**Driverless tow tractor with a driver's cab**

**Who needs it**
- Factories that move trailer trains between halls and across open yards, day and night. They run and repair the tractors themselves, so downtime and repairs count as much as the price.
- It drives itself. A person can also get in and drive it, dry in the rain.

**Work**
- Tows 6 t on the level and up short 5 % ramps, and parks on them.
- At least 7 km/h with that load, 11 km/h alone.
- Rated drive power 4.3 kW at 48 V.
- 90 minutes of steady full-load towing between charges. Recharged in place within 2 hours from the site's 48 V, 120 A chargers.

**Size**
- At most 2.3 m long, 1.4 m wide and 2.5 m high, over everything that sticks out.
- At most 1.7 t without driver.
- Outer turning radius at most 1.9 m.

**Must fit**
- Trailer drawbars for a 28 mm pin, 267 and 365 mm above the floor.

**Surroundings and people**
- Rain, puddles, road dirt, and loose strapping on the floor.
- People walk close by. Anyone at either side, front or rear, must be able to stop it by hand. ISO 3691-4 applies.
- The driver may brace against the steering wheel with 400 N, or lean on a door's edge with 200 N.

**Repair**
- The site's fitters exchange the battery without taking the driver's place apart.
- Whatever takes the daily knocks is replaced without welding.

**Cost and making**
- A middle-priced product, 100 a year.
- The maker cuts, folds, welds and machines steel. At this volume there is no money for press tools, moulds or dies. Large weldments come out up to 3 mm off.

The designer's answer:

**Pulling 6 t up a ramp**

1. **The ramp sets the torque.** I budget 1,380 kg for the tractor and 80 kg for the driver, so 7,460 kg move in all. At 2 % rolling resistance the level takes 7,460 × 9.81 × 0.02 = 1,460 N, and a 5 % ramp 5,120 N. On tyres of 205 mm radius that is 300 and 1,050 N m.

2. **The rear wheels drive.** Driving the steered front would put motor and steering in one bought unit. But on the ramp the trailers pull with 6,000 × 9.81 × 0.07 = 4,120 N. At the upper coupling, over a 1,130 mm wheelbase, that takes 4,120 × 0.365 / 1.13 = 1,330 N off the front wheels and adds it to the rear. At a friction of 0.8 the ramp needs 650 kg on the driven axle. Three 40 mm ballast plates therefore stand just ahead of it, and the 50 mm rear plate that carries the hitch stands behind it.

3. **One motor, one bought axle.** Two wheel motors would need two inverters and two brakes, all of them spares to stock. A 20 N m motor (60 peak) through 20:1 at 92 % gives 368 N m rated and 1,104 peak. At 2,050 rpm the tractor runs 7.9 km/h; with a weakened field it reaches 13 alone. The axle hangs on rubber. The thrust acts about 55 mm below that rubber and adds to the torque, so a torque rod 270 mm behind the axle takes up to (1,104 + 5,390 × 0.055) / 0.27 = 5.2 kN, against its rated 15 kN.

**Turning within 1.9 m**

4. **A steered twin wheel on the centreline.** Two steered front corners at a mean angle of 45° give an outer radius near 2.3 m. A fork that turns 80° each way gives about 1.69 m. Its two tyres, 250 mm apart, turn freely on their own hubs, so they roll round each other when the fork turns at a standstill. The price is a three-point stance. The safety controller therefore limits speed by steering angle, to keep a bend under 0.25 g.

5. **Steering by wire.** The fork needs a motor for driverless work anyway. A mechanical column would spin the driver's wheel and need a clutch. A servo gives 1.27 N m × 40 × 5 × 0.83 = 210 N m at the fork, 480 peak. Even with 810 kg on the front, friction of 0.8 and an assumed 30 mm mean arm in the tyre's contact patch, turning on the spot takes 190 N m. Wheel sensor and fork encoder have two channels each, one for the drive and one for the safety controller.

**A battery that leaves by the side**

6. **Lithium iron phosphate, 48 V, 202 Ah.** Lead would serve as ballast but doesn't recharge in two hours.

7. **It slides out to the left, under the cab.** Lifting it out would mean removing seat and hood. The chassis side would normally carry load here, so a 15 mm frame stands in each side, with a window of 380 × 288. The battery measures 370 × 277 over its sockets. The outer door carries nothing and comes off with four screws. Two more screws and a ledge at the far end hold the battery.

**A straight cab on a chassis that isn't**

8. **Bent hoops, no pressed panels.** Each cab side is one hoop of 50 × 50 × 3 tube with three bends. Its holes lie on the middle plane or go through both side walls, so one piece serves left and right. The cab stands on eight bonded rubber mounts and lifts off whole. Its rear wall has a window, as the side glass alone doesn't show a driver what is behind the hitch. With his eye 730 mm above the cushion, 1,750 above the floor and 750 ahead of the wall, an opening from 1,130 to 1,641 mm shows him the floor from 1.2 to 11 m behind the hitch.

9. **Slots and shims take up the 3 mm.** Bumper apron and side strips stand 3 mm clear of the chassis, over shims. Strikers and quarter-panel hinges have slots, which set the squeeze on the door seals. The windscreen has a 6 mm joint all round, filled by its bead.

10. **The column takes a braced driver.** 400 N at 660 mm along the column is at most 264 N m. The 60 × 40 × 3 tube, with its rounded corners, has a section modulus of 6,920 mm³, which gives 38 MPa.

**Stopping before, and at, a touch**

11. **Scanners first, edge last.** One scanner sits on the nose, one looks down from the roof's front and one faces the rear. A lidar and two cameras add the upper view. A 30 mm contact edge runs round the nose and along the sides as far as the rear wheels. It is too thin to stop the tractor from speed, so the scanners must slow it first. The cab measures 1,246 mm over its rear stop buttons, and beside a narrower edge a door or button would touch first. The edge is therefore 1,270 mm wide and leads by 12 mm on each side. Two tongues under the belly plate brace the bumper, should a foot land on it.

    The edge leaves the rear uncovered. In driverless reverse the safety controller therefore allows 0.3 m/s, and halts the tractor when the rear scanner, which looks under the hitch, sees anything within 0.5 m behind it, over a width of 1.4 m. With an assumed 0.5 s before it brakes, and 0.5 m/s² from then on, the tractor stops in 0.3 × 0.5 + 0.3² / (2 × 0.5) = 0.24 m. That holds with the fork straight. At full lock the outer rear corner runs 4.9 times as fast as the axle's middle and would need 1.2 m. In this reverse the controller therefore allows the fork only 20° each way, where that corner runs 1.21 times as fast and stops in 0.29 m. With trailers behind it, only a driver reverses it.

12. **Four corner stop buttons and one at the seat.** A stop brakes on a watched ramp, then drops torque and sets the spring brake. Steering stays alive until standstill, unless it has itself failed.

13. **A rubber flap under the nose** pushes strapping aside. The tyres span 340 mm, but in a bend they roll toward floor that lies off to one side: with the fork at 30°, the inner tyre's track crosses the flap's line up to 473 mm from the middle. The flap is therefore 960 mm wide.

**Water and cables**

14. **The looms run inside.** Those to the nose pass under the battery, and those to the roof climb the rear pillars, clear of the doors. Split transit seals close the seven cable and pipe holes in the decks. Walls inside the wheel arches keep stones off the looms.

**Making**
- Chassis: S235 plate, laser- or plasma-cut and welded. Threads that must line up are tapped after welding.
- Covers and bumper: 2 to 6 mm S235, laser-cut and folded; the bumper's 10 mm rail is bent from flat bar.
- Hoops and door bows: bent tube. Cab rails: sawn tube.
- Fork, spindle, hubs: S355 and C45, cut or turned; bearing seats on spindle and hubs are ground.
- Column shrouds: printed in ASA, which saves a mould.
- Bought: axle, motors, wheels, battery, glass, latches, seat, electronics.

**Assembly and service**
1. Weld and paint the chassis; fit seals and ballast.
2. Hang the axle, then fit the rear wheels.
3. Raise the fork through its bearings; fit gear and servo.
4. Slide in the battery; fit trays and looms.
5. Fit tower, pedals, seat and rear box.
6. Lower the finished cab and bolt it down; hang panels and doors, and screw on the post guards.
7. Fit cowl, bumper, bay doors and sensors.

For service the cowl comes off with four screws and opens the steering gear. The bumper unscrews whole.

**Check against the brief**
- 6 t up 5 %: 1,104 N m against 1,050, too close to count as shown. The trailers' rolling resistance is to be measured; above 2.2 % the motor needs a higher peak. This is peak torque, so how long a ramp may be is to be tested, and the load on the driven axle is to be weighed. Adding up the pieces puts about 1,000 kg there, and the trailers' pull adds 1,330 N, so the climb needs a friction of about 0.47. Wet concrete gives about 0.5, so the climb in rain is to be tested.
- Parking there: 60 × 20 = 1,200 N m against 7,460 × 9.81 × 0.05 × 0.205 = 750. Met in torque; the tyres' grip depends on the same weighing. Nose down, the trailers take 950 N off the rear wheels, which then need a friction of about 0.42: to be tested in the wet.
- Speed: 7.9 km/h towing against 7, 13 alone against 11. Met.
- 4.3 kW, 48 V: 20 N m at 2,050 rpm, met.
- Running time: 1,460 N at 2.2 m/s, with losses and electronics, draws about 4.4 kW; 9.7 kWh last about 2.2 h. To be tested.
- Charging: 202 / 120 = 1.7 h before the current tapers. To be tested.
- Size: 2.03 × 1.27 × 2.21 m, within 2.3 × 1.4 × 2.5. Met.
- Mass: 1,380 kg budgeted. Adding up the pieces points nearer 1,510, still under 1,700; the ramp would then take about 1,070 N m. Met, to be weighed.
- Turning radius: about 1.69 m against 1.9. Met.
- Drawbars: 28 mm pin at both heights. Met.
- Rain and dirt: to be tested with spray.
- Stop by hand from every side: a button at each corner, 1.2 to 1.3 m above the floor, met. ISO 3691-4: to be tested, the halt in reverse included.
- 400 N on the wheel: 38 MPa in the column, which yields at 235; the tower's welds and the wheel sensor are to be tested. 200 N on a door: to be tested.
- Battery exchange: met.
- Knocks repaired without welding: met. Bumper, cowl and hitch unscrew, and each door comes off with the quarter panel that it hangs on. The cab's rear posts are welded in, so 4 mm steel angles are screwed on them above and below the panel's lower hinge, from 450 mm above the floor up to the stop buttons.
- No press tools, moulds or dies: met. Price: not costed.

One weak spot stays: with the fork turned past 30°, strapping can come in past the flap's end and wind itself round a front hub. What lies flat also passes under the flap, which ends 15 mm above the floor. Past 30° the tractor does at most 8 km/h, and the daily check includes those hubs. Neither keeps strapping out, so this stays open: the hubs need guards against winding, which aren't in the model yet.

design.py (build123d, millimetres) builds the pieces and their assembly, and ends with product, the parts list, where each made piece names the folder of its shop programs. Its other words: bodies: what moves as one, the first standing still; joins: how the copies of a body hold; joints: a tree, each at 0 in the pose drawn; stops: copies that meet at the end of a range; couples: gears, screws, belts and cables; rolls: how it runs on the floor; cables: drawn only; order: each copy with the way it comes from, and how far; show: about six seconds of the product at work; along: threaded on before the wire is fixed; bends: pressed aside as the other moves; carries: the load of its use; yearly: how many are made in a year; spec: the ratings, loads, sizes and flows of such a product; drives: what moves each axis; unit: two parts of one bought reducer or screw. Part 1 of 7:

FILE: design.py
"""Driverless electric tow tractor for 6 t, with a closed cab.

x points to the tractor's left, the nose toward -y; the origin is on the floor under the rear axle.
Frame plates and body panels are drawn in these coordinates, for the left side; all else about its own origin.
"""
import functools
import math

from build123d import *

UP, DOWN, FRONT, BACK, LEFT, RIGHT = (0, 0, 1), (0, 0, -1), (0, -1, 0), (0, 1, 0), (1, 0, 0), (-1, 0, 0)
SIDES = (1, -1)
CUT, COMMON = Mode.SUBTRACT, Mode.INTERSECT
STANDING = (Align.CENTER, Align.CENTER, Align.MIN)
CLEAR = {3: 3.4, 4: 4.5, 5: 5.5, 6: 6.6, 8: 9, 10: 11, 12: 13.5, 16: 17.5}  # clearance holes


def sin(angle):
    return math.sin(math.radians(angle))


def cos(angle):
    return math.cos(math.radians(angle))


def tan(angle):
    return math.tan(math.radians(angle))


def facing(point, way):
    """A place whose z axis points that way: the seat of a screw's head."""
    return Plane(origin=point, z_dir=way).location


def upright(point, way):
    """A seat on an upright wall, with its x axis up."""
    return Plane(origin=point, x_dir=UP, z_dir=way).location


def sunk(places, depth):
    return [place * Pos(0, 0, -depth) for place in places]


def four(a, b):
    return [(i * a, j * b) for i in SIDES for j in SIDES]


def circle_of(count, pitch_d, start=0):
    return [(pitch_d / 2 * cos(start + 360 * k / count), pitch_d / 2 * sin(start + 360 * k / count)) for k in range(count)]


# ---------------------------------------------------------------- sizes: chassis
HALF, NOSE, NOSE_HALF, CHAMFER_Y = 500, -1370, 435, -1244.5
BELLY, FLOOR, REAR_DECK, TAIL = 100, 430, 460, 355
SKIRT_T, SKIRT_R = 6, 8
PLATE_T, REAR_DECK_T, LUG_T = 15, 10, 10
INNER = HALF - SKIRT_T
SKIRT_END, BAY_FRONT, BAY_REAR, SEAM = -1095, -705, -275, 1
ACCESS_HALF, ACCESS_Z, ACCESS_SCREW_X, ACCESS_SCREW_Z = 230, 190, 215, (237, 369)
ARCH_R, ARCH_END_Y, ARCH_END_Z, MUDGUARD_X, MUDGUARD_T = 240, 305, 180, 385, 3
ARCH_SLOT = 210  # the brake drum rises through the arch's inner wall
RAIL_X, RAIL_T, RAIL_Z = 300, 20, 130
REAR_PLATE_T, REAR_PLATE_HALF = 50, 380
AXLE_SEAT_Z, AXLE_SEAT_HALF, AXLE_SEAT_W, AXLE_BLOCK_T, AXLE_PAD_T = 270, 85, 90, 20, 12
# A bonded mount: a steel sleeve in a flanged rubber bush that fills its hole. The screw clamps the sleeve, and squeezes the flange on one side of the wall and a pad on the other.
# sleeve's bore and outside, hole, wall, flange's diameter and fitted height, its squeeze, pad's fitted height
PAD_SQUEEZE = 1
AXLE_MOUNT = (12.5, 20, 28, AXLE_PAD_T, 37, 8, 2, AXLE_BLOCK_T - PAD_SQUEEZE)
# The torque rod stands behind the axle: its seats' x and y, its eyes' heights, its sleeves' bore, outside and length, its eyes' likewise
ROD_X, ROD_Y, ROD_Z, ROD_SLEEVE, ROD_EYE, ROD_D, AXLE_EAR_T = -84, 270, (250, 410), (16.5, 28, 40), (42, 52, 34), 22, 25
BALLAST_T, BALLAST_HALF, BALLAST_Z, BALLASTS, LEDGE_HALF = 40, 280, (135, 435), 3, 200
BAY_Y, BAY_DOOR_TOP, BAY_SCREW_Z = (BAY_FRONT + BAY_REAR) / 2, 427, (145, 415)  # the battery's door passes under the sill
BAY_FRAME_X, BAY_POST, BAY_WINDOW_Z, BAY_WINDOW_R, LEDGE_W = INNER - PLATE_T, 25, (140, 428), 10, 50
CHANNEL_X, CHANNEL_Z, CHANNEL_NOTCH, CHANNEL_HOLE_Y, HOOD_HOLE_Y = 348, 124, (-392, -308, 152), 235, -205  # the looms' way
TOWER_HOLE, BRAKE_PIPE_HOLE, PIPE_HOLE_D, MOTOR_HOLE = (-15, -1318), (-125, -1224), 24, (-30, 171)
NOSE_CABLE_Z, EDGE_LEAD_Y = 206, -250
UNION, UNION_SIZE = Pos(-324, BAY_REAR + PLATE_T, 158), (26, 24, 60)  # where the brake pipes meet their hoses

# ---------------------------------------------------------------- sizes: bumper and cowl
CARRIER_T, CARRIER_HALF, CARRIER_Y, CARRIER_R, CARRIER_END = 6, 610, -1500, 105, -205  # its contact edge leads the cab's widest part
CARRIER_IN = 440  # so far in, its tongues reach under the belly plate
EDGE_H, EDGE_W, BUMPER_RAIL_T, BUMPER_RAIL_IN = 30, 30, 10, 5
RAIL_SCREW_X, RAIL_SCREW_Y = (75, 225, 375), (-1385, -1230, -990, -750, -510, -270)
RAIL_HOLE_D = 5.8  # ISO 273 coarse, for the long row of M5 screws
APRON_T, APRON_TOP, APRON_LOW, APRON_END, APRON_SCREW_X, APRON_SCREW_Z, STRIP_Y = 3, 190, 130, -790, (150, 400), 172, (-960, -725, BAY_Y, -255)
STRIP_Z, CHAMFER_SCREW, SIDE_SCREW_Y = (145, 122, 122, 122), 28, -1200  # the chamfer's screw is measured from its rear corner
STRAY = 3  # what a weldment may be out; slots, shims and seals take it up
APRON_GAP, SHIM = STRAY, (20, 7)  # width and height of a shim, and its top above the screw
APRON_OUT = APRON_GAP + APRON_T
TAB_Y, TAB_HALF, TAB_Z, TAB_T = -1465, 480, 15, 6  # a rubber flap, which folds back on ramps and sills
TAB_ANGLE_T, TAB_ANGLE_W, TAB_STRIP_T, TAB_STRIP_Z = 4, 38, 3, (64, 88)  # its steel ends no lower than the contact edge
COWL_T, COWL_FOOT, CREASE, COWL_TOP, COWL_TOP_HALF, COWL_LIP = 3, 433, 820, 1106, 408, 28
COWL_FLAT, FACET_FOOT = NOSE_HALF - 4, CREASE - 2

# ---------------------------------------------------------------- sizes: cab
HOOP, HOOP_WALL, TUBE_R, HOOP_X, HOOP_R = 50, 3, 4, 530, 350
PILLAR_Y, KNEE, LEAN, ROOF = -1240, 1020, 20, 2100
CAB_IN, CAB_OUT = HOOP_X - HOOP / 2, HOOP_X + HOOP / 2
BROW_Y = PILLAR_Y + (ROOF - KNEE) * tan(LEAN)
SILL_H, SILL_WALL, SILL_R = 40, 4, 5
CROSS_W, CROSS_D, CROSS_WALL = 30, 40, 3
ROOF_T, ROOF_SUNK, ROOF_END = 2, 3, 1690
ROOF_R = HOOP_R - ROOF_SUNK
GLASS_S, SCREEN_T, PANE_T = (127, 884), 6, 5  # along the pillars from the knee
BEAD_W, BEAD_T, PANE_LAP, PANE_R = 12, 4, 14, 8  # all fixed glass lies on a bead of polyurethane
SCREEN_GAP, SCREEN_SUNK, SCREEN_FRAME_W = 2 * STRAY, 1, 22
SCREEN_SEAT = -SCREEN_SUNK - SCREEN_T - BEAD_T
TRIM_S, TRIM_W, TRIM_T, TRIM_SCREW_X, TRIM_HALF = 114, 24, 3, 307, CAB_OUT - 12
COWL_SEAL_S, COWL_SEAL_T = (82, 100), 6  # the trim reaches down behind the cowl's lip, which squeezes this seal by a third
WALL_T, WALL_RAIL_Z, WALL_SCREW_X = 2, (490, 1093, 1678), (-440, -150, 150, 440)
REAR_PANE = (-440, 440, 1130, 1641)  # the rear window's opening, between the two upper rails
POST_GUARDS, POST_GUARD_T, POST_GUARD_END = ((450, 625), (720, 1155)), 4, 40  # below and above the quarter panel's lower hinge; their screws' distance from the ends
ROOF_RAIL_Y, HOOD_RAIL_ANGLE = (-560, -40), 46
FOOT_T, PAD_T = 12, 6
CORNER_BRACKET, SILL_BRACKET = (50, 50, 4, 45), (40, 25, 2.5, 60)  # tube width, height, wall; mitre
PAD_GAP = PAD_T - PAD_SQUEEZE
CORNER_MOUNT, SILL_MOUNT = (13, 18, 26, CORNER_BRACKET[2], 37, 5, 1, PAD_GAP), (9, 13, 19, SILL_BRACKET[2], 24, 5, 1, PAD_GAP)
FOOT_Y, SILL_BRACKET_Y = (PILLAR_Y + HOOP / 2, TAIL - HOOP / 2), (-745, -250)
LOOM_IN_Z, LOOM_OUT_Y, ROOF_HOLE_Y, ANTENNA_Y = 560, -80, -680, -300  # the looms leave the hoops over the quarter panels, clear of the doors
PLUG_Z, PLUG_HOLE, DRAIN_Z, DRAIN_D = (475, 555), 16, FLOOR + 6, 8  # the hoops are waxed inside through the plugs' holes
SCREEN = Plane((0, PILLAR_Y, KNEE), x_dir=LEFT, z_dir=(0, -cos(LEAN), sin(LEAN))).location
BROW = Pos(0, BROW_Y + HOOP_R * tan((90 - LEAN) / 2), ROOF - HOOP_R)  # centre of the roof's front curve

# ---------------------------------------------------------------- sizes: doors and quarter panels
SEAL_W, SEAL_T, SEAL_SQUEEZE, SKIN_T, SKIN_INSET, SKIN_FOOT = 12, 16, 4, 2, 41, 461
SKIN_IN = CAB_OUT + SEAL_T - SEAL_SQUEEZE
SKIN_OUT = SKIN_IN + SKIN_T
SEAL_FOOT = SKIN_OUT - 0.5 - SEAL_T
FRAME, FRAME_WALL, FRAME_R, FRAME_INSET, FRAME_FOOT = 25, 2.5, 3, 56, 476
FRAME_X = SKIN_IN - FRAME / 2
HINGE_Y, HINGE_Z, HINGE_D, HINGE_L, HINGE_PIN, DOOR_GAP, DOOR_SWING = -189, (714, 1829), 18, 120, 11, 2, 100
HINGE_FLANK, HINGE_NOSE = HINGE_D / 2 - 0.2, 6.5  # drop section: its flank lies on the skin
HINGE_X = SKIN_OUT + HINGE_FLANK
HINGE_NOTCH = (4.5, 2, 1)  # its depth from the hinge's axis, its reach past the hinge's middle, its corners
DOOR_POST_Y, QUARTER_POST_Y = HINGE_Y - 20.5, HINGE_Y + 18.5
QUARTER_RAIL_Z, QUARTER_BAR, HEAD_RAIL_MITRE = (FRAME_FOOT + FRAME / 2, 1093), 10, 18
QUARTER_RAIL_END, QUARTER_BOW_R = TAIL - FRAME_INSET - QUARTER_BAR, HOOP_R - FRAME_INSET - QUARTER_BAR  # the bow's inner face
HEAD_RAIL_END, HEAD_RAIL_Z = TAIL - HOOP_R + QUARTER_BOW_R * cos(HEAD_RAIL_MITRE) - 0.4, ROOF - HOOP_R + QUARTER_BOW_R * sin(HEAD_RAIL_MITRE)
DOOR_PANE = (-1139, -250, 530, 985)
QUARTER_PANES = ((-139, 265, 519, 1032), (-139, 265, 1155, 1802))
WINDOW = ((-1045, 1181, 55), (-243, 1181, 70), (-297, 1828, 60), (-803, 1828, 110))
WINDOW_RIM, WINDOW_LAP, LIGHTS_MEET_Y, LIGHT_TRAVEL = 28, 12, -567, (-2, 163.5)
STRAP_Z, STRAP_H, STRAP_L, LOCK_Y = (672, 1691), 75, 106, -140
HANDLE_Y, HANDLE_Z, HANDLE_SWING = -1105, 1098, 50
# Latch, striker and door switch are drawn from the middle of the front pillar's rear face: x out of the cab, z to the rear
HANDLE_AXIS = (SCREEN.inverse() * Pos(0, HANDLE_Y, HANDLE_Z)).position
BOW_IN, BOW_BACK = SKIN_IN - FRAME - HOOP_X, FRAME_INSET + FRAME - HOOP
LATCH_W, LATCH_HALF, LATCH_Z, LATCH_FLANGE_T, LATCH_PITCH, LATCH_MOUTH = 40, 34, (16, 63), 3, 24, 8
STRIKER_T, STRIKER_X, STRIKER_D, STRIKER_L = 5, -12, 10, 31
CLAW_PIVOT, CLAW_PIN, CLAW_Z, CLAW_SWING, LATCH_PLAY = (STRIKER_X, 16), 8, (20, 28), 60, 0.1
HANDLE_HUB_L, HANDLE_SQUARE, LEVER_SOCKET, LEVER_FLOOR = 23, 10, 10, 4
LEVER_Z = -SKIN_T - FRAME - LATCH_W - 0.2  # the inside lever's mouth, from the door's outer face
SWITCH_S, SWITCH_GAP, SWITCH_PITCH, SWITCH_SIZE, SWITCH_LEAD_S = 200, 5, 20, (27, 26, 28), 250
CHECK_X, CHECK_Y, CHECK_Z, CHECK_T, CHECK_R, BUFFER_D, BUFFER_L = 491, -385, 2036, 8, (228, 268), 20, 20

# ---------------------------------------------------------------- sizes: pods, sensors and wiper
SHEET_T, POD_L, POD_W, POD_EAR, POD_PITCH = 2, 70, 70, 20, 48
FRONT_POD, ROOF_POD, REAR_POD = (80, 16), (70, 24), (70, 54)  # height; button face from the ears' holes
POD_SEAL_T, POD_SEAL_GRIP, STOP_DISC_D, CONTACTS_Z = 10, 1.5, 60, (-51, -13)
POD_S, POD_Y, POD_Z, PANEL_HOLE = 277, -405, 1222, 22.3
POD_STRAP_L, POD_STRAP_H = 130, 34
CAMERA_X, CAMERA_Y, CAMERA_Z, CAMERA_W, LENS_Z = HOOP_X, -1105, (1467, 1575), 50, 1499
CAMERA_S = [(CAMERA_Y - PILLAR_Y) * sin(LEAN) + (z - KNEE) * cos(LEAN) for z in CAMERA_Z]
CAMERA_N = [(PILLAR_Y - CAMERA_Y) * cos(LEAN) + (z - KNEE) * sin(LEAN) for z in CAMERA_Z]
CAMERA_EAR, CAMERA_CABLE_S, LAMP_N = 13, 523, 35
LAMP_W, LAMP_Z, LAMP_D = 105, 1600, 52
GUARD_W, GUARD_L, GUARD_H, GUARD_LIP, GUARD_FOOT_X, GUARD_LEG_W = 90, 118, 132, 52, 60, 46
HOOD_L, HOOD_PITCH, HOOD_PLATE_T, HOOD_PLATE_W, HOOD_SCREW_X = 165, 20, 3, 100, 28
SCANNER_W, SCANNER_L, SCANNER_H, SCANNER_HOLES = 85.8, 75, 48, ((-15, -12), (-15, -32))
SHELF_T, SHELF_HALF, SHELF_Y, SHELF_Z, SHELF_LIP, SHELF_WALL_Y, LIDAR_Y = 3, 105, (-860, -655), 2141, 56, -810, -762
WIPER_X, WIPER_S, WIPER_PARK, WIPER_ARM, WIPER_BLADE, WIPER_RANGE, WIPER_PITCH = -301, 899, 24, 490, 495, (-34, 46), 48
WIPER_SEAL = (15.2, 22, 4)  # a rubber collar, stretched over the spindle's bush and bonded to the roof, closes the hole there: bore, outside, height
GUARD = Pos(0, NOSE - APRON_OUT - 1, BELLY + GUARD_H)
HOOD = Pos(0, -897, 2165) * Rot(HOOD_PITCH, 0, 0)
REAR_GUARD = Pos(240, TAIL, BELLY + GUARD_H) * Rot(0, 0, 180)
GUARD_SCANNER, HOOD_SCANNER = Pos(0, -38, -4), Pos(0, -84, -4)
SCANNERS = [GUARD * GUARD_SCANNER, HOOD * HOOD_SCANNER, REAR_GUARD * GUARD_SCANNER]
POD_FLOORS = [*[SCREEN * Pos(s * HOOP_X, POD_S, 0) * Rot(0, 0, 90 + 90 * s) for s in SIDES], *[Plane((s * HOOP_X, TAIL, POD_Z), x_dir=(s, 0, 0), z_dir=BACK).location for s in SIDES]]
FRONT_PODS = [floor * Pos(0, 0, SHEET_T) * Rot(0, 0, 180) for floor in POD_FLOORS[:2]]
ROOF_PODS = [Pos(s * HOOP_X, POD_Y, ROOF) * Rot(0, 0, 90 - 90 * s) for s in SIDES]
REAR_PODS = sunk(POD_FLOORS[2:], -SHEET_T)
POD_BUTTONS = [pod * Pos(face, 0, h / 2) * Rot(0, 90, 0) for pods, (h, face) in ((FRONT_PODS, FRONT_POD), (REAR_PODS, REAR_POD)) for pod in pods]
MARKERS = [pod * Pos(ROOF_POD[1], 0, ROOF_POD[0] / 2) * Rot(0, 90, 0) for pod in ROOF_PODS]
CAMERAS = [Plane((s * CAMERA_X, CAMERA_Y + SHEET_T, LENS_Z), x_dir=LEFT, z_dir=FRONT).location for s in SIDES]
LAMP = SCREEN * Pos(CAMERA_X, CAMERA_S[1], LAMP_N) * Rot(-90, 0, 0)
WIPER = SCREEN * Pos(WIPER_X, WIPER_S, 0)
HEADER_N = ROOF_SUNK + ROOF_T + 0.1  # the header's face lies this far behind the pillars'
HOOD_RAIL = BROW * Rot(HOOD_RAIL_ANGLE, 0, 0) * Pos(0, 0, ROOF_R)
ROOF_HOLE = BROW * Rot(math.degrees(math.asin((BROW.position.Y - ROOF_HOLE_Y) / ROOF_R)), 0, 0) * Pos(0, 0, ROOF_R)
ANTENNA = Pos(0, ANTENNA_Y, ROOF - ROOF_SUNK)

# ---------------------------------------------------------------- sizes: rear axle
TYRE_D, TYRE_W, TRACK, RIM_D, TREAD_BLOCKS, TYRE_RIBS = 410, 110, 910, 203, 24, (128, 172)
AXLE_Z = TYRE_D / 2
HUB_FACE, STUDS, STUD_CIRCLE, DISC_T, WHEEL_CYLINDER_R = 452, 6, 150, 6, 62
STAGE_1, STAGE_2, TRAIN_ANGLE, CASE_X = (16, 64), (17, 85), 20, -55  # pitch radii, 4:1 and 5:1
COUNTER = (sum(STAGE_2) * cos(TRAIN_ANGLE), sum(STAGE_2) * sin(TRAIN_ANGLE))
INPUT = (sum(STAGE_1 + STAGE_2) * cos(TRAIN_ANGLE), sum(STAGE_1 + STAGE_2) * sin(TRAIN_ANGLE))
TUBE_END, DIFF_X, MOTOR_D, MOTOR_L, MOTOR_BOLT = 350, CASE_X - 126, 190, 220, 76
# The tube's end reaches into the drum and holds the half shaft's bearing close to the wheel's middle: its end, its diameter, the bearing's bore, outside and width
HOUSING_END, HOUSING_D, BEARING_6306 = 428, 88, (30, 72, 19)
BEARING_NJ204 = (20, 47, 14)  # the gear shafts run on cylindrical rollers
AXLE = Pos(0, 0, AXLE_Z)
MOTOR = Plane((CASE_X + 12, INPUT[0], AXLE_Z + INPUT[1]), x_dir=BACK, z_dir=LEFT).location
BRAKE_D, BRAKE_L = 165, 66  # 60 N m hold tractor and 6 t on a 5 % slope
AXLE_UNION = (-TUBE_END, -311, 20, -73)  # the hoses' block under the right tube: from and to, half width, underside
REAR_WHEELS = [AXLE * Rot(0, 90 * s, 0) for s in SIDES]

# ---------------------------------------------------------------- sizes: steering
WHEELBASE, TRAIL, STEER_RANGE = 1130, 15, 80
FRONT_TYRE_D, FRONT_TYRE_W, FRONT_TRACK, FRONT_RIM_D = 300, 90, 250, 127
CROWN_Z, CROWN_T, CHEEK_X, CHEEK_T = 300, 20, 60, 15
LOWER_CUP_Z, UPPER_CUP_Z = 364, 480
# bore, outside, width, cone width, cup width, rollers, cup angle, roller angle, apex, apex to roller
BEARING_30210 = (50, 90, 21.75, 20, 17, 20, 15.996, 14.12, -127.99, 143.474)
BEARING_30208 = (40, 80, 19.75, 18, 16, 17, 13.856, 11.992, -131.026, 144.387)
HEAD_D, HEAD_NECK_D, HEAD_Z, HEAD_BORES, HEAD_STEP_Z = 120, 110, (330, 510), (80, 72), 420  # the bores are the cups' abutment sizes
HEAD_SHOULDER_Z, LOWER_SEAL, WELD_PLAY = FLOOR - PLATE_T, (70, 100, 10), 0.1  # what is welded into a machined hole is so much smaller
CUP_GRIP, HUB_GRIP = 0.05, 0.02  # seats of the outer rings: P7 in the head tube, N7 in the hubs
GEAR_HUB_Z, GEAR_Z, GEAR_HUB_D, GEAR_BORE = UPPER_CUP_Z + BEARING_30208[2], (515, 540), 60, 38
MODULE, GEAR_TEETH, PINION_TEETH, BACKLASH, PINION_Z, PINION_BORE = 2.5, 100, 20, 0.15, (513, 543), 20
PINION_X = MODULE * (GEAR_TEETH + PINION_TEETH) / 2
GEAR_KEY, PINION_KEY = (10, 8, 32, 5, 3.3), (6, 6, 25, 3.5, 2.8)  # DIN 6885: width, height, length, depth in shaft and hub
GEAR_KEY_Z, PINION_KEY_Z, NUT_WASHER = 518, 528, (31, 56, 4)
# diameter, top of each step from the crown up; bearing seats n6, ground; the locknut draws the upper cone down
SPINDLE_FOOT, SPINDLE_PITCH = CROWN_Z - 16, 1.5
CROWN_BORE, LOCKNUT, HUB_NUT = 50, (30, 38, 44, 10.7), (25, 31, 38, 10.5)  # GUK nuts: thread, face, outside, height
SPINDLE = ((CROWN_BORE - WELD_PLAY, CROWN_Z), (70, LOWER_CUP_Z - BEARING_30210[2]), (50.03, 366), (46, 476), (40.03, 498), (37.97, 536), (27.5, 540), (30, 558), (11.98, 622))
BRIDGE_Z, BRIDGE_T, POST_D, POSTS = 560, 10, 25, ((75, 125), (75, -125), (212, 70), (212, -70))
BRIDGE_SLOT, ENCODER_LIFT, TETHER_T, TETHER_Y, ENCODER_SOCKET_Z = 3, 5, 0.4, 42, (28, 12)
ENCODER = Pos(0, -WHEELBASE, BRIDGE_Z + BRIDGE_T + ENCODER_LIFT)
DOG_R, STOP_ANGLE, STOP_D = 95, 100, 32
HUB_X, HUB_L, HUB_D, HUB_FLANGE, HUB_BOLTS, HUB_CIRCLE = 90, 65, 66, (22, 34, 110), 5, 88
STUB_BAR, STUB_D, STUB_SEAT, STUB_RELIEF, STUB_END, BEARING_6205 = 40, 32, 24.99, (22.5, HUB_X + HUB_L - 3.5, HUB_X + HUB_L), 170, (25, 52, 15)
BALL_ROW = (33.6, 46, 3.5)  # the inner ring's shoulder, the diameter over the balls, the room for a seal
HUB_CAP = (3, 14, 19, 1.2)  # wall, length on the hub, room beyond it, stretch
STEER = Pos(0, -WHEELBASE, 0)
PINION = STEER * Pos(PINION_X, 0, 0)
STUB = STEER * Pos(0, TRAIL, FRONT_TYRE_D / 2)
FRONT_HUBS = [STUB * Rot(0, 90 * s, 0) * Pos(0, 0, HUB_X) for s in SIDES]

# ---------------------------------------------------------------- sizes: driver's place
TOWER_T, TOWER_X, TOWER_Y, TOWER_TOP, TOWER_FOOT, TOWER_CABLE = 4, (-58, 250), (-1358, -960), 830, 32, (-1255, 680)
TOWER_SCREW_Y, GEAR_ARCH = (-1335, -987), (-1256, -1006, 550)  # the gear reaches through the right wall, under the pedal board
GEAR_GUARD_Z = FLOOR + 10  # from here up, that wall runs on to the pedal board's end and closes its inner side
# The pedal board and the footrest lie 460 under the cushion, over the gear
STEP_T, STEP_Y, STEP_TOP, STEP_FOOT, PEDAL_BOARD_X, FOOTREST_X = 6, (-1265, -850), 560, 40, (-320, TOWER_X[0] - 2), (TOWER_X[1] + 2, 380)
BEAM_T, BEAM_W = 10, 140
COLUMN_X, COLUMN_Y, COLUMN_TILT, COLUMN_L, COLUMN_TUBE, COLUMN_PLATE_T = 85, -1169, 25, 560, (60, 40, 3), 8
WHEEL_D, WHEEL_L, SENSOR_H = 220, 660, 40
SHROUD = ((112, 78, 112, 62), (598, 50, 45, 36))  # along the column, half width, depth ahead and behind
SHROUD_SPLIT, SHROUD_WALL, SHROUD_SCREW_L = 355, 3, (150, 320, 390, 530)
COLUMN = Pos(COLUMN_X, COLUMN_Y, TOWER_TOP) * Rot(-COLUMN_TILT, 0, 0)
SEAT_HOOD_T, SEAT_HOOD_HALF, SEAT_HOOD_R, FLANGE = 3, 490, 35, 30
SEAT_HOOD = ((-708, FLOOR), (-662, 875), (-185, 875), (-115, REAR_DECK))
RECESS = (390, 585, 765)  # half width, bottom, top
HATCH, HATCH_GRIP = (-620, -215, 475, 803), (-415, 587, 95, 28)
BOX_HALF, BOX_Y, BOX_TOP, BOX_LIP, BOX_HATCH, BOX_CABLE = 485, (55, 295), 755, 28, (80, 228, 478, 735), (248, LOOM_IN_Z)
SEAT = Pos(0, -460, SEAT_HOOD[1][1])
SEAT_RAILS = (165, 150)
PEDALS = [Pos(x, -930, STEP_TOP) for x in (BRAKE_PIPE_HOLE[0], -245)]  # brake, accelerator
PEDAL_REST, PEDAL_TRAVEL, PEDAL_PIVOT = 35, 15, 22
MAT, MAT_T = (480, -955, -745), 4
DISPLAY, DISPLAY_POST = Pos(10, -1040, TOWER_TOP), (-35, -30)
CONSOLE, CONSOLE_SIZE, CONSOLE_FOOT = Pos(-340, -500, SEAT_HOOD[1][1]), (150, 230, 110), 24  # at the driver's right hand
CONTROLS = {name: CONSOLE * Pos(x, y, CONSOLE_SIZE[2]) for name, x, y in (
    ("Stop button", 35, -70), ("Horn button", 35, 0), ("Reset button", 35, 70), ("Direction switch", -35, -70), ("Parking switch", -35, 0), ("Key switch", -35, 70))}
STOP_BUTTONS = [*POD_BUTTONS, CONTROLS["Stop button"]]
ISOLATOR, ISOLATOR_HOLES, ISOLATOR_STUD = Pos(-330, -290, SEAT_HOOD[1][1]), ((40, 0), (-40, 0)), (25, 98)
HOOD_FRONT = Plane((0, *SEAT_HOOD[0]), x_dir=LEFT, z_dir=(0, SEAT_HOOD[0][1] - SEAT_HOOD[1][1], SEAT_HOOD[1][0] - SEAT_HOOD[0][0]))
CHARGER, CHARGER_HOLES = HOOD_FRONT.location * Pos(-410, 85, 0), ((0, 44), (0, -44))

# ---------------------------------------------------------------- sizes: hitch, battery and electrics
HITCH_T, HITCH_HALF, COUPLING_Z, JAW_W, HITCH_REACH, PIN_D = 20, 120, (267, 365), 120, 85, 28
JAW_Z = [COUPLING_Z[0] + (k - 0.5) * (COUPLING_Z[1] - COUPLING_Z[0]) for k in range(3)]
PIN = Pos(0, TAIL + HITCH_T + HITCH_REACH, JAW_Z[2] + HITCH_T / 2)
# The battery is low enough to slide out to the left, under the cab's sill. A ledge holds its right foot down, two screws its left.
BATTERY_SIZE, BATTERY_FOOT, BATTERY_RAIL, BATTERY_RAIL_X, BATTERY_BOLTS = (840, 370, 265), (42, 6), (60, 30), (-300, 470), (445, 130)
BATTERY_SOCKETS = {"CAN": (-402, 130), "charge plus": (-388, -60), "charge minus": (-362, -60)}
BATTERY_POLES, BATTERY_SOCKET_H = ((-230, 130), (-200, 130)), 12
BATTERY = Pos(0, BAY_Y, BELLY + PLATE_T + BATTERY_RAIL[1])
FUSE_WELL, FUSE_WELL_SIZE = (-340, 130), (92, 44, 31)  # the main fuse lies in the battery's top, beside its plus pole
TRAY_HALF, TRAY_Y, TRAY_T, SHELF_TRAY_T, PILLAR_L, TRAY_HOLE = 320, (65, 285), 8, 8, 165, (143, 175)
TRAY_Z = REAR_DECK + TRAY_T
UPPER_Z = TRAY_Z + PILLAR_L + SHELF_TRAY_T
BOARD_SIZE, BOARD_T, BOARD_HOLES, BOARD_LIFT = (120, 204), 1.6, [(s * 55, y) for s in SIDES for y in (-97, 0, 97)], 10
BOARD_PLUGS = {"supply": (-46, 80), "computer": (-46, 32), "controller": (-46, -26), "inverter": (-46, -72),
               "roof": (46, 74), "horn": (46, 43), "left lamp": (46, 20), "right lamp": (46, -20), "brake": (46, -52), "contactor": (46, -76)}
BOARD = Pos(236, 175, UPPER_Z + BOARD_LIFT)
ROOF_UNITS = Pos(0, ROOF_RAIL_Y[1], ROOF - ROOF_SUNK - ROOF_T - CROSS_D) * Rot(0, 0, -90) * Rot(0, 180, 0)
TAIL_LAMPS = [Plane((s * 290, TAIL, 390), x_dir=UP, z_dir=BACK).location for s in SIDES]
TAIL_LAMP_LEADS = [lamp * Pos(0, -30 * s, 0) for lamp, s in zip(TAIL_LAMPS, SIDES)]
# place, length, width, height, rows of sockets (across, count, pitch, diameter)
UNITS = {
    "Main fuse": (BATTERY * Pos(*FUSE_WELL, BATTERY_SIZE[2] - FUSE_WELL_SIZE[2]) * Rot(0, 0, 90), 84, 36, 35, ((0, 2, 30, 16),)),
    "Distribution block": (Pos(270, 115, TRAY_Z), 84, 50, 35, ((8, 2, 30, 16), (-15, 3, 18, 11))),
    "Contactor": (Pos(270, 215, TRAY_Z), 96, 50, 70, ((8, 2, 34, 16), (-15, 2, 34, 9))),
    "Inverter": (Pos(125, 175, TRAY_Z), 210, 200, 65, ((0, 5, 30, 16), (-75, 4, 44, 11), (65, 1, 0, 11))),
    "Converter": (Pos(-135, 175, TRAY_Z), 190, 80, 55, ((0, 2, 110, 11),)),
    "Steering drive": (Pos(-240, 175, TRAY_Z), 170, 80, 45, ((0, 4, 36, 14),)),
    "Computer": (Pos(-190, 175, UPPER_Z), 200, 190, 50, ((70, 3, 45, 11), (-70, 2, 60, 11), (0, 2, 60, 11))),
    "Network switch": (Pos(-40, 140, UPPER_Z), 140, 50, 35, ((0, 3, 30, 11),)),
    "Inertial sensor": (Pos(-40, 250, UPPER_Z), 60, 40, 22, ((0, 1, 0, 11),)),
    "Safety controller": (Pos(55, 175, UPPER_Z), 170, 110, 40, (*[(x, 5, 28, 12) for x in (36, 0, -36)], (-18, 1, 0, 12))),
    "Front junction box": (Pos(130, -1320, FLOOR) * Rot(0, 0, -90), 190, 60, 25, ((14, 6, 26, 12), (-14, 5, 26, 12))),
    "Horn": (Pos(-430, -900, FLOOR - PLATE_T) * Rot(0, 180, 0), 76, 56, 45, ((0, 1, 0, 11),)),
    "Roof junction box": (ROOF_UNITS * Pos(0, -130, 0), 190, 60, 25, ((14, 6, 26, 12), (-14, 6, 26, 12))),
    "Roof switch": (ROOF_UNITS * Pos(0, 130, 0), 190, 60, 35, ((0, 5, 30, 12),)),
}
UNIT_FOOT, SOCKET_H = 4, 8


def unit_holes(name):
    _, length, width, _, _ = UNITS[name]
    return [(x, s * (length / 2 - 7)) for x in ((0,) if width <= 60 else (width / 2 - 10, 10 - width / 2)) for s in SIDES]


def unit_screws(*names):
    return [UNITS[name][0] * Pos(x, y, UNIT_FOOT) for name in names for x, y in unit_holes(name)]


def behind_pillars(along):
    """On the front pillars' rear faces, with x out of the cab."""
    return [Plane((SCREEN * Pos(s * HOOP_X, along, -HOOP)).position, x_dir=(s, 0, 0), z_dir=(0, cos(LEAN), -sin(LEAN))).location for s in SIDES]


# ---------------------------------------------------------------- where the screws sit; the left side comes first
ACCESS_SCREWS = [facing((s * ACCESS_SCREW_X, NOSE, z), FRONT) for s in SIDES for z in ACCESS_SCREW_Z]
CHAMFER_OUT = [Vector(s * (CHAMFER_Y - NOSE), NOSE_HALF - HALF).normalized() for s in SIDES]
APRON_SCREWS = [upright(Vector(s * HALF, CHAMFER_Y, APRON_SCREW_Z) + Vector(s * out.Y, -s * out.X) * CHAMFER_SCREW + out * APRON_OUT, out) for s, out in zip(SIDES, CHAMFER_OUT)]
APRON_SCREWS += [upright((s * (HALF + APRON_OUT), SIDE_SCREW_Y, APRON_SCREW_Z), (s, 0, 0)) for s in SIDES]
APRON_SCREWS += [upright((s * x, NOSE - APRON_OUT, APRON_SCREW_Z), FRONT) for s in SIDES for x in APRON_SCREW_X]
STRIP_SCREWS = [upright((s * (HALF + APRON_OUT), y, z), (s, 0, 0)) for s in SIDES for y, z in zip(STRIP_Y, STRIP_Z)]
BAY_STRIP_SCREWS = STRIP_SCREWS[STRIP_Y.index(BAY_Y)::len(STRIP_Y)]  # under the battery's door they reach on to the bay frame
BUMPER_SCREWS = [screw for screw in APRON_SCREWS + STRIP_SCREWS if screw not in BAY_STRIP_SCREWS]
SHIMS = sunk(BUMPER_SCREWS, APRON_OUT) + [shim for k in range(3) for shim in sunk(BAY_STRIP_SCREWS, APRON_OUT + SKIRT_T - k * APRON_GAP)]
BAY_SCREWS = [facing((s * HALF, y, z), (s, 0, 0)) for s in SIDES for y in (BAY_FRONT + BAY_POST / 2, BAY_REAR - BAY_POST / 2) for z in BAY_SCREW_Z]
RAIL_MIDDLE = BUMPER_RAIL_IN + BUMPER_RAIL_T / 2
RAIL_SCREWS = [Pos(s * x, y, BELLY) for s in SIDES for x, y in (*[(x, CARRIER_Y + RAIL_MIDDLE) for x in RAIL_SCREW_X], *[(CARRIER_HALF - RAIL_MIDDLE, y) for y in RAIL_SCREW_Y])]
FLAP_SCREWS = [facing((x, TAB_Y - TAB_STRIP_T, sum(TAB_STRIP_Z) / 2), FRONT) for x in range(-450, 451, 150)]
UNION_SCREW = UNION * facing((0, UNION_SIZE[1], UNION_SIZE[2] - 9), BACK)
TAB_SCREWS = [facing((s * x, TAB_Y + TAB_T + 24, BELLY - CARRIER_T - TAB_ANGLE_T), DOWN) for s in SIDES for x in (140, 420)]
COWL_SCREWS = [facing((s * HOOP_X, PILLAR_Y - 2 * COWL_T, z), FRONT) for s in SIDES for z in (598, 800)]
BALLAST_BOLTS = [facing((x, BAY_REAR + PLATE_T + BALLASTS * BALLAST_T + 3, 285 + z), BACK) for x, z in four(210, 90)]
AXLE_PAD_TOP = AXLE_SEAT_Z - AXLE_MOUNT[-1]
AXLE_MOUNTS = [Pos(s * RAIL_X + x, y, AXLE_PAD_TOP) for s in SIDES for x, y in four(23, 60)]
AXLE_BOLTS = [mount * facing((0, 0, -AXLE_PAD_T - AXLE_MOUNT[5] - 3), DOWN) for mount in AXLE_MOUNTS]
ROD_SEATS = [facing((ROD_X, ROD_Y, z), RIGHT) for z in ROD_Z]
ROD_BOLTS = sunk(ROD_SEATS, -ROD_SLEEVE[2] - 3)
MOTOR_SCREWS = [MOTOR * Pos(x, y, 12) for x, y in four(MOTOR_BOLT, MOTOR_BOLT)]
WHEEL_NUTS = [wheel * Pos(x, y, HUB_FACE + DISC_T) for wheel in REAR_WHEELS for x, y in circle_of(STUDS, STUD_CIRCLE)]
HUB_SCREWS = [hub * Pos(x, y, HUB_FLANGE[1] + 5) for hub in FRONT_HUBS for x, y in circle_of(HUB_BOLTS, HUB_CIRCLE)]
BRIDGE_SCREWS = [STEER * Pos(x, y, BRIDGE_Z + BRIDGE_T + 2) for x, y in POSTS]
REDUCER_SCREWS = [PINION * facing((x, y, BRIDGE_Z), DOWN) for x, y in circle_of(4, 100, 45)]
ENCODER_SCREWS = [ENCODER * Pos(0, s * TETHER_Y, TETHER_T + 0.8 - ENCODER_LIFT) for s in SIDES]
ENCODER_SET = facing((0, -12, 43), FRONT)
PINION_SCREW = PINION * facing((0, 0, PINION_Z[0] - 2), DOWN)
DOG = STEER * facing((0, -DOG_R, GEAR_Z[0]), DOWN)
HITCH_BOLTS = [facing((s * 92, TAIL + HITCH_T + 3, z), BACK) for s in SIDES for z in COUPLING_Z]
BATTERY_SCREWS = [BATTERY * Pos(BATTERY_BOLTS[0], s * BATTERY_BOLTS[1], BATTERY_FOOT[1]) for s in SIDES]
TRAY_PILLARS = [Pos(x, sum(TRAY_Y) / 2 + y, TRAY_Z) for x, y in four(306, 96)]
TRAY_SCREWS = sunk(TRAY_PILLARS, TRAY_Z - UPPER_Z)
POWER_UNITS = ("Distribution block", "Contactor", "Inverter", "Converter", "Steering drive")
POWER_SCREWS, FUSE_SCREWS = unit_screws(*POWER_UNITS), unit_screws("Main fuse")
CONTROL_SCREWS = unit_screws("Computer", "Network switch", "Inertial sensor", "Safety controller")
NOSE_UNIT_SCREWS = unit_screws("Front junction box", "Horn")
ROOF_BOX_SCREWS = unit_screws("Roof junction box", "Roof switch")
BOARD_SCREWS = [BOARD * Pos(x, y, BOARD_T) for x, y in BOARD_HOLES]
TOWER_SCREWS = [Pos(x, y, FLOOR + TOWER_T) for x in (TOWER_X[1] + 20, TOWER_X[0] - 20) for y in TOWER_SCREW_Y]
STEP_SCREWS = [Pos(x, y, FLOOR + STEP_T) for x0, x1 in (PEDAL_BOARD_X, FOOTREST_X) for x in (x0 + 30, x1 - 30) for y in (STEP_Y[0] - 24, STEP_Y[1] + 24)]
CONSOLE_SCREWS = [CONSOLE * Pos(x, y, SHEET_T) for x, y in four(CONSOLE_SIZE[0] / 2 + 14, 80)]
ISOLATOR_SCREWS = [ISOLATOR * Pos(x, y, 0) for x, y in ISOLATOR_HOLES]
CHARGER_SCREWS = [CHARGER * Pos(x, y, 4) for x, y in CHARGER_HOLES]
COLUMN_SCREWS = [Pos(COLUMN_X + x, COLUMN_Y + y, TOWER_TOP + COLUMN_PLATE_T) for x, y in four(52, 38)]
SENSOR = COLUMN * Pos(0, 0, COLUMN_L + COLUMN_PLATE_T)
SENSOR_SCREWS = [SENSOR * Pos(s * 20, 0, 10) for s in SIDES]
HAND_WHEEL_SCREW = SENSOR * Pos(0, 0, SENSOR_H + 26)
SHROUD_SCREWS = [COLUMN * facing((s * (COLUMN_TUBE[0] / 2 + 5), 0, along), (s, 0, 0)) for along in SHROUD_SCREW_L for s in SIDES]
DISPLAY_SCREWS = [DISPLAY * Pos(s * 45, 20, 4) for s in SIDES]
PEDAL_HOLES = ((0, 42), (0, -175))
PEDAL_SCREWS = [pedal * Pos(x, y, 4) for pedal in PEDALS for x, y in PEDAL_HOLES]
SEAT_HOOD_SCREWS = [Pos(x, y + way * 19, z + SEAT_HOOD_T) for (y, z), way in ((SEAT_HOOD[0], -1), (SEAT_HOOD[3], 1)) for x in (-420, 0, 420)]
SEAT_SCREWS = [SEAT * facing((x, y, -SEAT_HOOD_T), DOWN) for x, y in four(*SEAT_RAILS)]
HATCH_SCREWS = [facing((s * (SEAT_HOOD_HALF + SHEET_T), y, HATCH[2] + 14), (s, 0, 0)) for s in SIDES for y in (HATCH[0] + 40, HATCH[1] - 40)]
BOX_HATCH_SCREWS = [facing((s * (BOX_HALF + SHEET_T), y, BOX_HATCH[2] + 12), (s, 0, 0)) for s in SIDES for y in (BOX_HATCH[0] + 25, BOX_HATCH[1] - 25)]
BOX_SCREWS = [Pos(x, y, REAR_DECK + t) for y, t in ((BOX_Y[0] - 17, SHEET_T), (BOX_Y[1] + 17, SEAT_HOOD_T)) for x in (-420, 0, 420)]
LID_SCREWS = [Pos(s * 200, BOX_Y[1] - 20, BOX_TOP) for s in SIDES]
CORNER_MOUNTS = [Pos(s * HOOP_X, y, FLOOR - FOOT_T - PAD_GAP) * Rot(0, 0, 90 - 90 * s) for s in SIDES for y in FOOT_Y]
SILL_MOUNTS = [Pos(s * HOOP_X, y, FLOOR - PAD_GAP) * Rot(0, 0, 90 - 90 * s) for s in SIDES for y in SILL_BRACKET_Y]
CAB_BOLTS = [mount * facing((0, 0, -CORNER_BRACKET[2] - CORNER_MOUNT[5] - 3), DOWN) for mount in CORNER_MOUNTS]
SILL_SCREWS = [mount * facing((0, 0, -SILL_BRACKET[2] - SILL_MOUNT[5] - 2), DOWN) for mount in SILL_MOUNTS]
PILLAR_PLUGS = [facing((s * HOOP_X + k * HOOP / 2, FOOT_Y[0], z), (k, 0, 0)) for s in SIDES for k in SIDES for z in PLUG_Z]
TRIM_SCREWS = [SCREEN * Pos(x, TRIM_S, TRIM_T) for x in (HOOP_X, TRIM_SCREW_X, -TRIM_SCREW_X, -HOOP_X)]
WALL_Y = TAIL - ROOF_SUNK - ROOF_T
WALL_SCREWS = [facing((x, WALL_Y + WALL_T, z), BACK) for z in WALL_RAIL_Z for x in WALL_SCREW_X]
STOP_POD_SCREWS, ROOF_POD_SCREWS = ([pod * Pos(0, s * POD_PITCH, SHEET_T) for pod in pods for s in SIDES] for pods in (FRONT_PODS + REAR_PODS, ROOF_PODS))
POD_SCREWS = STOP_POD_SCREWS + ROOF_POD_SCREWS
BRACKET_SCREWS = [SCREEN * Pos(s * HOOP_X, along, SHEET_T) for s in SIDES for along in (CAMERA_S[0] - CAMERA_EAR, CAMERA_S[1] + CAMERA_EAR)]
CAMERA_SCREWS = [camera * Pos(0, s * 16, SHEET_T) for camera in CAMERAS for s in SIDES]
GUARD_SCREWS = [GUARD * Pos(s * GUARD_FOOT_X, -GUARD_LEG_W / 2, SHEET_T - GUARD_H) for s in SIDES]
REAR_GUARD_SCREWS = [REAR_GUARD * facing((s * 26, -SHEET_T, -25), FRONT) for s in SIDES]
SCANNER_SEATS = [facing((s * GUARD_W / 2, y, z), (s, 0, 0)) for s in SIDES for y, z in SCANNER_HOLES]
SCANNER_SCREWS = [scanner * seat for scanner in SCANNERS for seat in SCANNER_SEATS]
HOOD_SCREWS = [HOOD_RAIL * Pos(s * HOOD_SCREW_X, 0, HOOD_PLATE_T) for s in SIDES]
LIDAR = Pos(0, LIDAR_Y, SHELF_Z)
LIDAR_SCREWS = [LIDAR * Pos(x, y, 4) for x, y in four(40, 22)]
WIPER_SCREW, WIPER_NUT = (WIPER * facing((s * WIPER_PITCH, 0, -HEADER_N - CROSS_D - 4), DOWN) for s in SIDES)
WIPER_BOLT = WIPER * Pos(-WIPER_PITCH, 0, -ROOF_SUNK)
TAIL_LAMP_SCREWS = [lamp * Pos(0, s * 52, 4) for lamp in TAIL_LAMPS for s in SIDES]
STRAP_SCREWS = [facing((s * HOOP_X, TAIL + 5, z + k * 20), BACK) for s in SIDES for z in STRAP_Z for k in SIDES]
POST_SCREWS = [facing((s * HOOP_X, TAIL + POST_GUARD_T, z), BACK) for s in SIDES for low, high in POST_GUARDS for z in (low + POST_GUARD_END, high - POST_GUARD_END)]
LOCK_SCREWS = [facing((s * SKIN_OUT, LOCK_Y, QUARTER_RAIL_Z[0]), (s, 0, 0)) for s in SIDES]
LUG_SCREWS = [facing((s * HOOP_X, LOCK_Y, ROOF - HOOP - 6), DOWN) for s in SIDES]
CHECK_SCREWS = [facing((s * CHECK_X, CHECK_Y, ROOF - HOOP - BUFFER_L), DOWN) for s in SIDES]
HANDLES = [Plane((s * SKIN_OUT, HANDLE_Y, HANDLE_Z), x_dir=BACK, z_dir=(s, 0, 0)).location for s in SIDES]
HANDLE_HOLES = ((27, 12), (27, -12))
HANDLE_SCREWS = [handle * facing((x, y, -SKIN_T), DOWN) for handle in HANDLES for x, y in HANDLE_HOLES]
LEVER_SCREWS = [handle * facing((0, 0, LEVER_Z - LEVER_SOCKET - LEVER_FLOOR), DOWN) for handle in HANDLES]
LATCHES, DOOR_SWITCHES = behind_pillars(HANDLE_AXIS.Y), behind_pillars(SWITCH_S)
LATCH_SCREWS = [latch * Pos(BOW_IN + FRAME / 2, s * LATCH_PITCH, BOW_BACK + LATCH_FLANGE_T) for latch in LATCHES for s in SIDES]
STRIKER_SCREWS = [latch * Pos(0, s * LATCH_PITCH, STRIKER_T) for latch in LATCHES for s in SIDES]
SWITCH_SCREWS = [switch * Pos(0, s * SWITCH_PITCH, UNIT_FOOT) for switch in DOOR_SWITCHES for s in SIDES]

# ---------------------------------------------------------------- where cables pass through sheet: hole and wall
# Every hole passes an M12 plug, 15 across. Where rain gets at it, a slit grommet closes round the cable afterwards: hole, wall, bore, places of the bores.
NOSE_GROMMET, SMALL_GROMMET, ROOF_GROMMET = (22, SKIRT_T, 6, 0), (22, SHELF_T, 6, 0), (28, ROOF_T, 6, -5, 5)

POD_GROMMET, CAMERA_GROMMET, LAMP_GROMMET = (22, HOOP_WALL, 5, 6), (32, HOOP_WALL, 5, -12), (32, HOOP_WALL, 5, -12, 12)
PEDAL_GROMMET, LOOM_GROMMET = (38, TOWER_T), (32, HOOP_WALL)
TOWER_BUSH, COLUMN_BUSH, SCANNER_BUSH, TRAY_BUSH = (22, TOWER_T), (22, TOWER_T + BEAM_T), (22, SHEET_T), (60, SHELF_TRAY_T)
# The decks are open to the road from below, so split transit seals close them round each cable: hole, wall, and each cable's diameter and place in the seal.
POWER_TRANSIT = (60, REAR_DECK_T, {"plus": (13, -10, 0), "minus": (13, 10, 0)})
HOOD_TRANSIT = (60, REAR_DECK_T, {"CAN": (6, 6, 11), "console": (7, -7, -6), "stop": (5, 17, -9), "seat": (5, -8, 17), "charger": (5, -17, 10)})
BOX_TRANSIT = (60, REAR_DECK_T, {"CAN": (6, 13, -18), "console": (7, 9, -1), "stop": (5, 6, -23), "seat": (5, -5, -2), "charger": (5, -13, -19), "edge": (5, -24, 0),
                                 "servo": (10, 19, -10), "steering": (7, 1, 23), "safety": (11, -15, -6), "Ethernet": (7, 15, 12), "horn": (5, 1, 8)})
FLOOR_TRANSIT = (60, PLATE_T, {"servo": (10, 13, 16), "steering": (7, 16, -8), "safety": (11, -3, 4), "Ethernet": (7, -17, -13), "scanner": (6, -16, 6)})
PIPE_TRANSIT, PEDAL_TRANSIT = ((PIPE_HOLE_D, wall, {s: (5, 6 * s, 0) for s in SIDES}) for wall in (PLATE_T, STEP_T))  # the two brake pipes, in the deck and over the gear
MOTOR_TRANSIT = (80, REAR_DECK_T + TRAY_T, {"U": (13, 0, -22), "V": (13, 0, 0), "W": (13, 0, 22), "encoder": (6, 23, 2), "monitor": (6, -19, 3), "brake": (6, -10, 15), "scanner": (6, -14, 30),
                                            "left lamp": (5, -16, -19), "right lamp": (5, 11, 30)})
NOSE_WAY, PEDAL_WAY, TAIL_WAY = facing((0, NOSE, NOSE_CABLE_Z), FRONT), facing((TOWER_X[0], *TOWER_CABLE), RIGHT), facing((0, 0, -25), BACK)
SEAT_WAY, SHELF_WAY, HOOD_WAY = SEAT * Pos(0, 190, 0), LIDAR * Pos(0, 71, 0), facing((0, 0, -110), FRONT)
BOX_WAYS = [facing((s * BOX_HALF, *BOX_CABLE), (s, 0, 0)) for s in SIDES]
HOOP_WAYS = [way for s in SIDES for way in (facing((s * HOOP_X, TAIL - HOOP, LOOM_IN_Z), FRONT), facing((s * HOOP_X, LOOM_OUT_Y, ROOF - HOOP), DOWN))]
COLUMN_WAY, DISPLAY_WAY = Pos(COLUMN_X, COLUMN_Y, TOWER_TOP), DISPLAY * Pos(*DISPLAY_POST, 0)
POD_WAYS = [*POD_FLOORS[:2], *[pod * Rot(0, 0, 180) for pod in ROOF_PODS], *POD_FLOORS[2:]]
SWITCH_WAYS = [way * Rot(0, 0, 180) for way in behind_pillars(SWITCH_LEAD_S)]
CAMERA_WAYS = [SCREEN * Pos(s * HOOP_X, CAMERA_CABLE_S, 0) * Rot(0, 0, 90) for s in SIDES]
EDGE_WAY = facing((BUMPER_RAIL_IN - CARRIER_HALF, EDGE_LEAD_Y, BELLY - CARRIER_T - EDGE_H / 2), RIGHT)
FLOOR_WAY, PIPE_WAY, MOTOR_WAY, TRAY_WAY = Pos(*TOWER_HOLE, FLOOR), Pos(*BRAKE_PIPE_HOLE, FLOOR), Pos(*MOTOR_HOLE, TRAY_Z), Pos(*TRAY_HOLE, UPPER_Z)
POWER_WAYS, (HOOD_DECK_WAY, BOX_DECK_WAY) = ([Pos(s * CHANNEL_X, y, REAR_DECK) for y in (HOOD_HOLE_Y, CHANNEL_HOLE_Y)] for s in SIDES)


# ---------------------------------------------------------------- rivet nuts, wherever a screw goes into thin sheet or tube
RIVET_HOLE, RIVET_L = {4: 6, 5: 7, 6: 9, 8: 11}, {4: 8, 5: 10, 6: 12, 8: 15}


def seats(host, screws, clamped):
    """On the wall under what these screws clamp. A host without its number is the copy on that side."""
    return [(host if "-" in host else f"{host}-{1 + (p.position.X < 0)}", p) for p in sunk(screws, clamped)]


# thread, wall, seats
RIVET_NUTS = {
    "Rivet nut M4": (4, SHELF_T, [*seats("Lidar shelf-1", LIDAR_SCREWS, 4), *seats("Hoop", SWITCH_SCREWS, UNIT_FOOT)]),
    "Rivet nut M5": (5, HOOP_WALL, [*seats("Hoop", TRIM_SCREWS[::3], TRIM_T), *seats("Hoop", STOP_POD_SCREWS, 2 * SHEET_T),
                                    *seats("Hoop", ROOF_POD_SCREWS + BRACKET_SCREWS, SHEET_T), *seats("Screen rail-1", TRIM_SCREWS[1:3], TRIM_T),
                                    *seats("Roof rail-2", ROOF_BOX_SCREWS, UNIT_FOOT), *seats("Seat hood side", HATCH_SCREWS, SHEET_T), *seats("Column tube-1", SHROUD_SCREWS, 5),
                                    *seats("Rear box side", BOX_HATCH_SCREWS, SHEET_T), *seats("Rear box back-1", LID_SCREWS, SHEET_T),
                                    *seats("Seat hood-1", CONSOLE_SCREWS, SHEET_T), *seats("Seat hood-1", CHARGER_SCREWS, 4)]),
    "Long rivet nut M5": (5, TOWER_T, seats("Steering tower-1", DISPLAY_SCREWS, 4)),
    "Rivet nut M6": (6, HOOP_WALL, [*seats("Hoop", COWL_SCREWS, 2 * COWL_T), *seats("Hoop", STRAP_SCREWS, 5), *seats("Hoop", POST_SCREWS, POST_GUARD_T), *seats("Hoop", LUG_SCREWS, FRAME_INSET - HOOP), *seats("Header-1", [WIPER_SCREW], 4),
                                    *seats("Hoop", STRIKER_SCREWS, STRIKER_T), *seats("Hood rail-1", HOOD_SCREWS, HOOD_PLATE_T + ROOF_T + 0.2),
                                    *[seat for k in range(3) for seat in seats(f"Wall rail-{k + 1}", WALL_SCREWS[4 * k:4 * k + 4], WALL_T)]]),
    "Short rivet nut M6": (6, FRAME_WALL, seats("Door bow", LATCH_SCREWS, LATCH_FLANGE_T)),
    "Long rivet nut M8": (8, SILL_WALL, seats("Sill", SILL_SCREWS, SILL_BRACKET[2] + SILL_MOUNT[5] + 2 + PAD_GAP)),
}


# ---------------------------------------------------------------- sketches and features used throughout
def at_x(x):
    return Plane.YZ.offset(x)


def at_y(y):
    """Its normal points to the front."""
    return Plane.XZ.offset(-y)


def at_z(z):
    return Plane.XY.offset(z)


def outline(*corners):
    """A face through corners (u, v), or (u, v, radius) where they are round."""
    with BuildSketch() as sketch:
        Polygon(*[corner[:2] for corner in corners], align=None)
        for u, v, radius in (corner for corner in corners if len(corner) == 3):
            fillet(sketch.vertices().sort_by_distance((u, v, 0))[0], radius)
    return sketch.sketch


def oblong(u0, u1, v0, v1, radius=0):
    return outline(*[(u, v, radius) if radius else (u, v) for u, v in ((u0, v0), (u1, v0), (u1, v1), (u0, v1))])
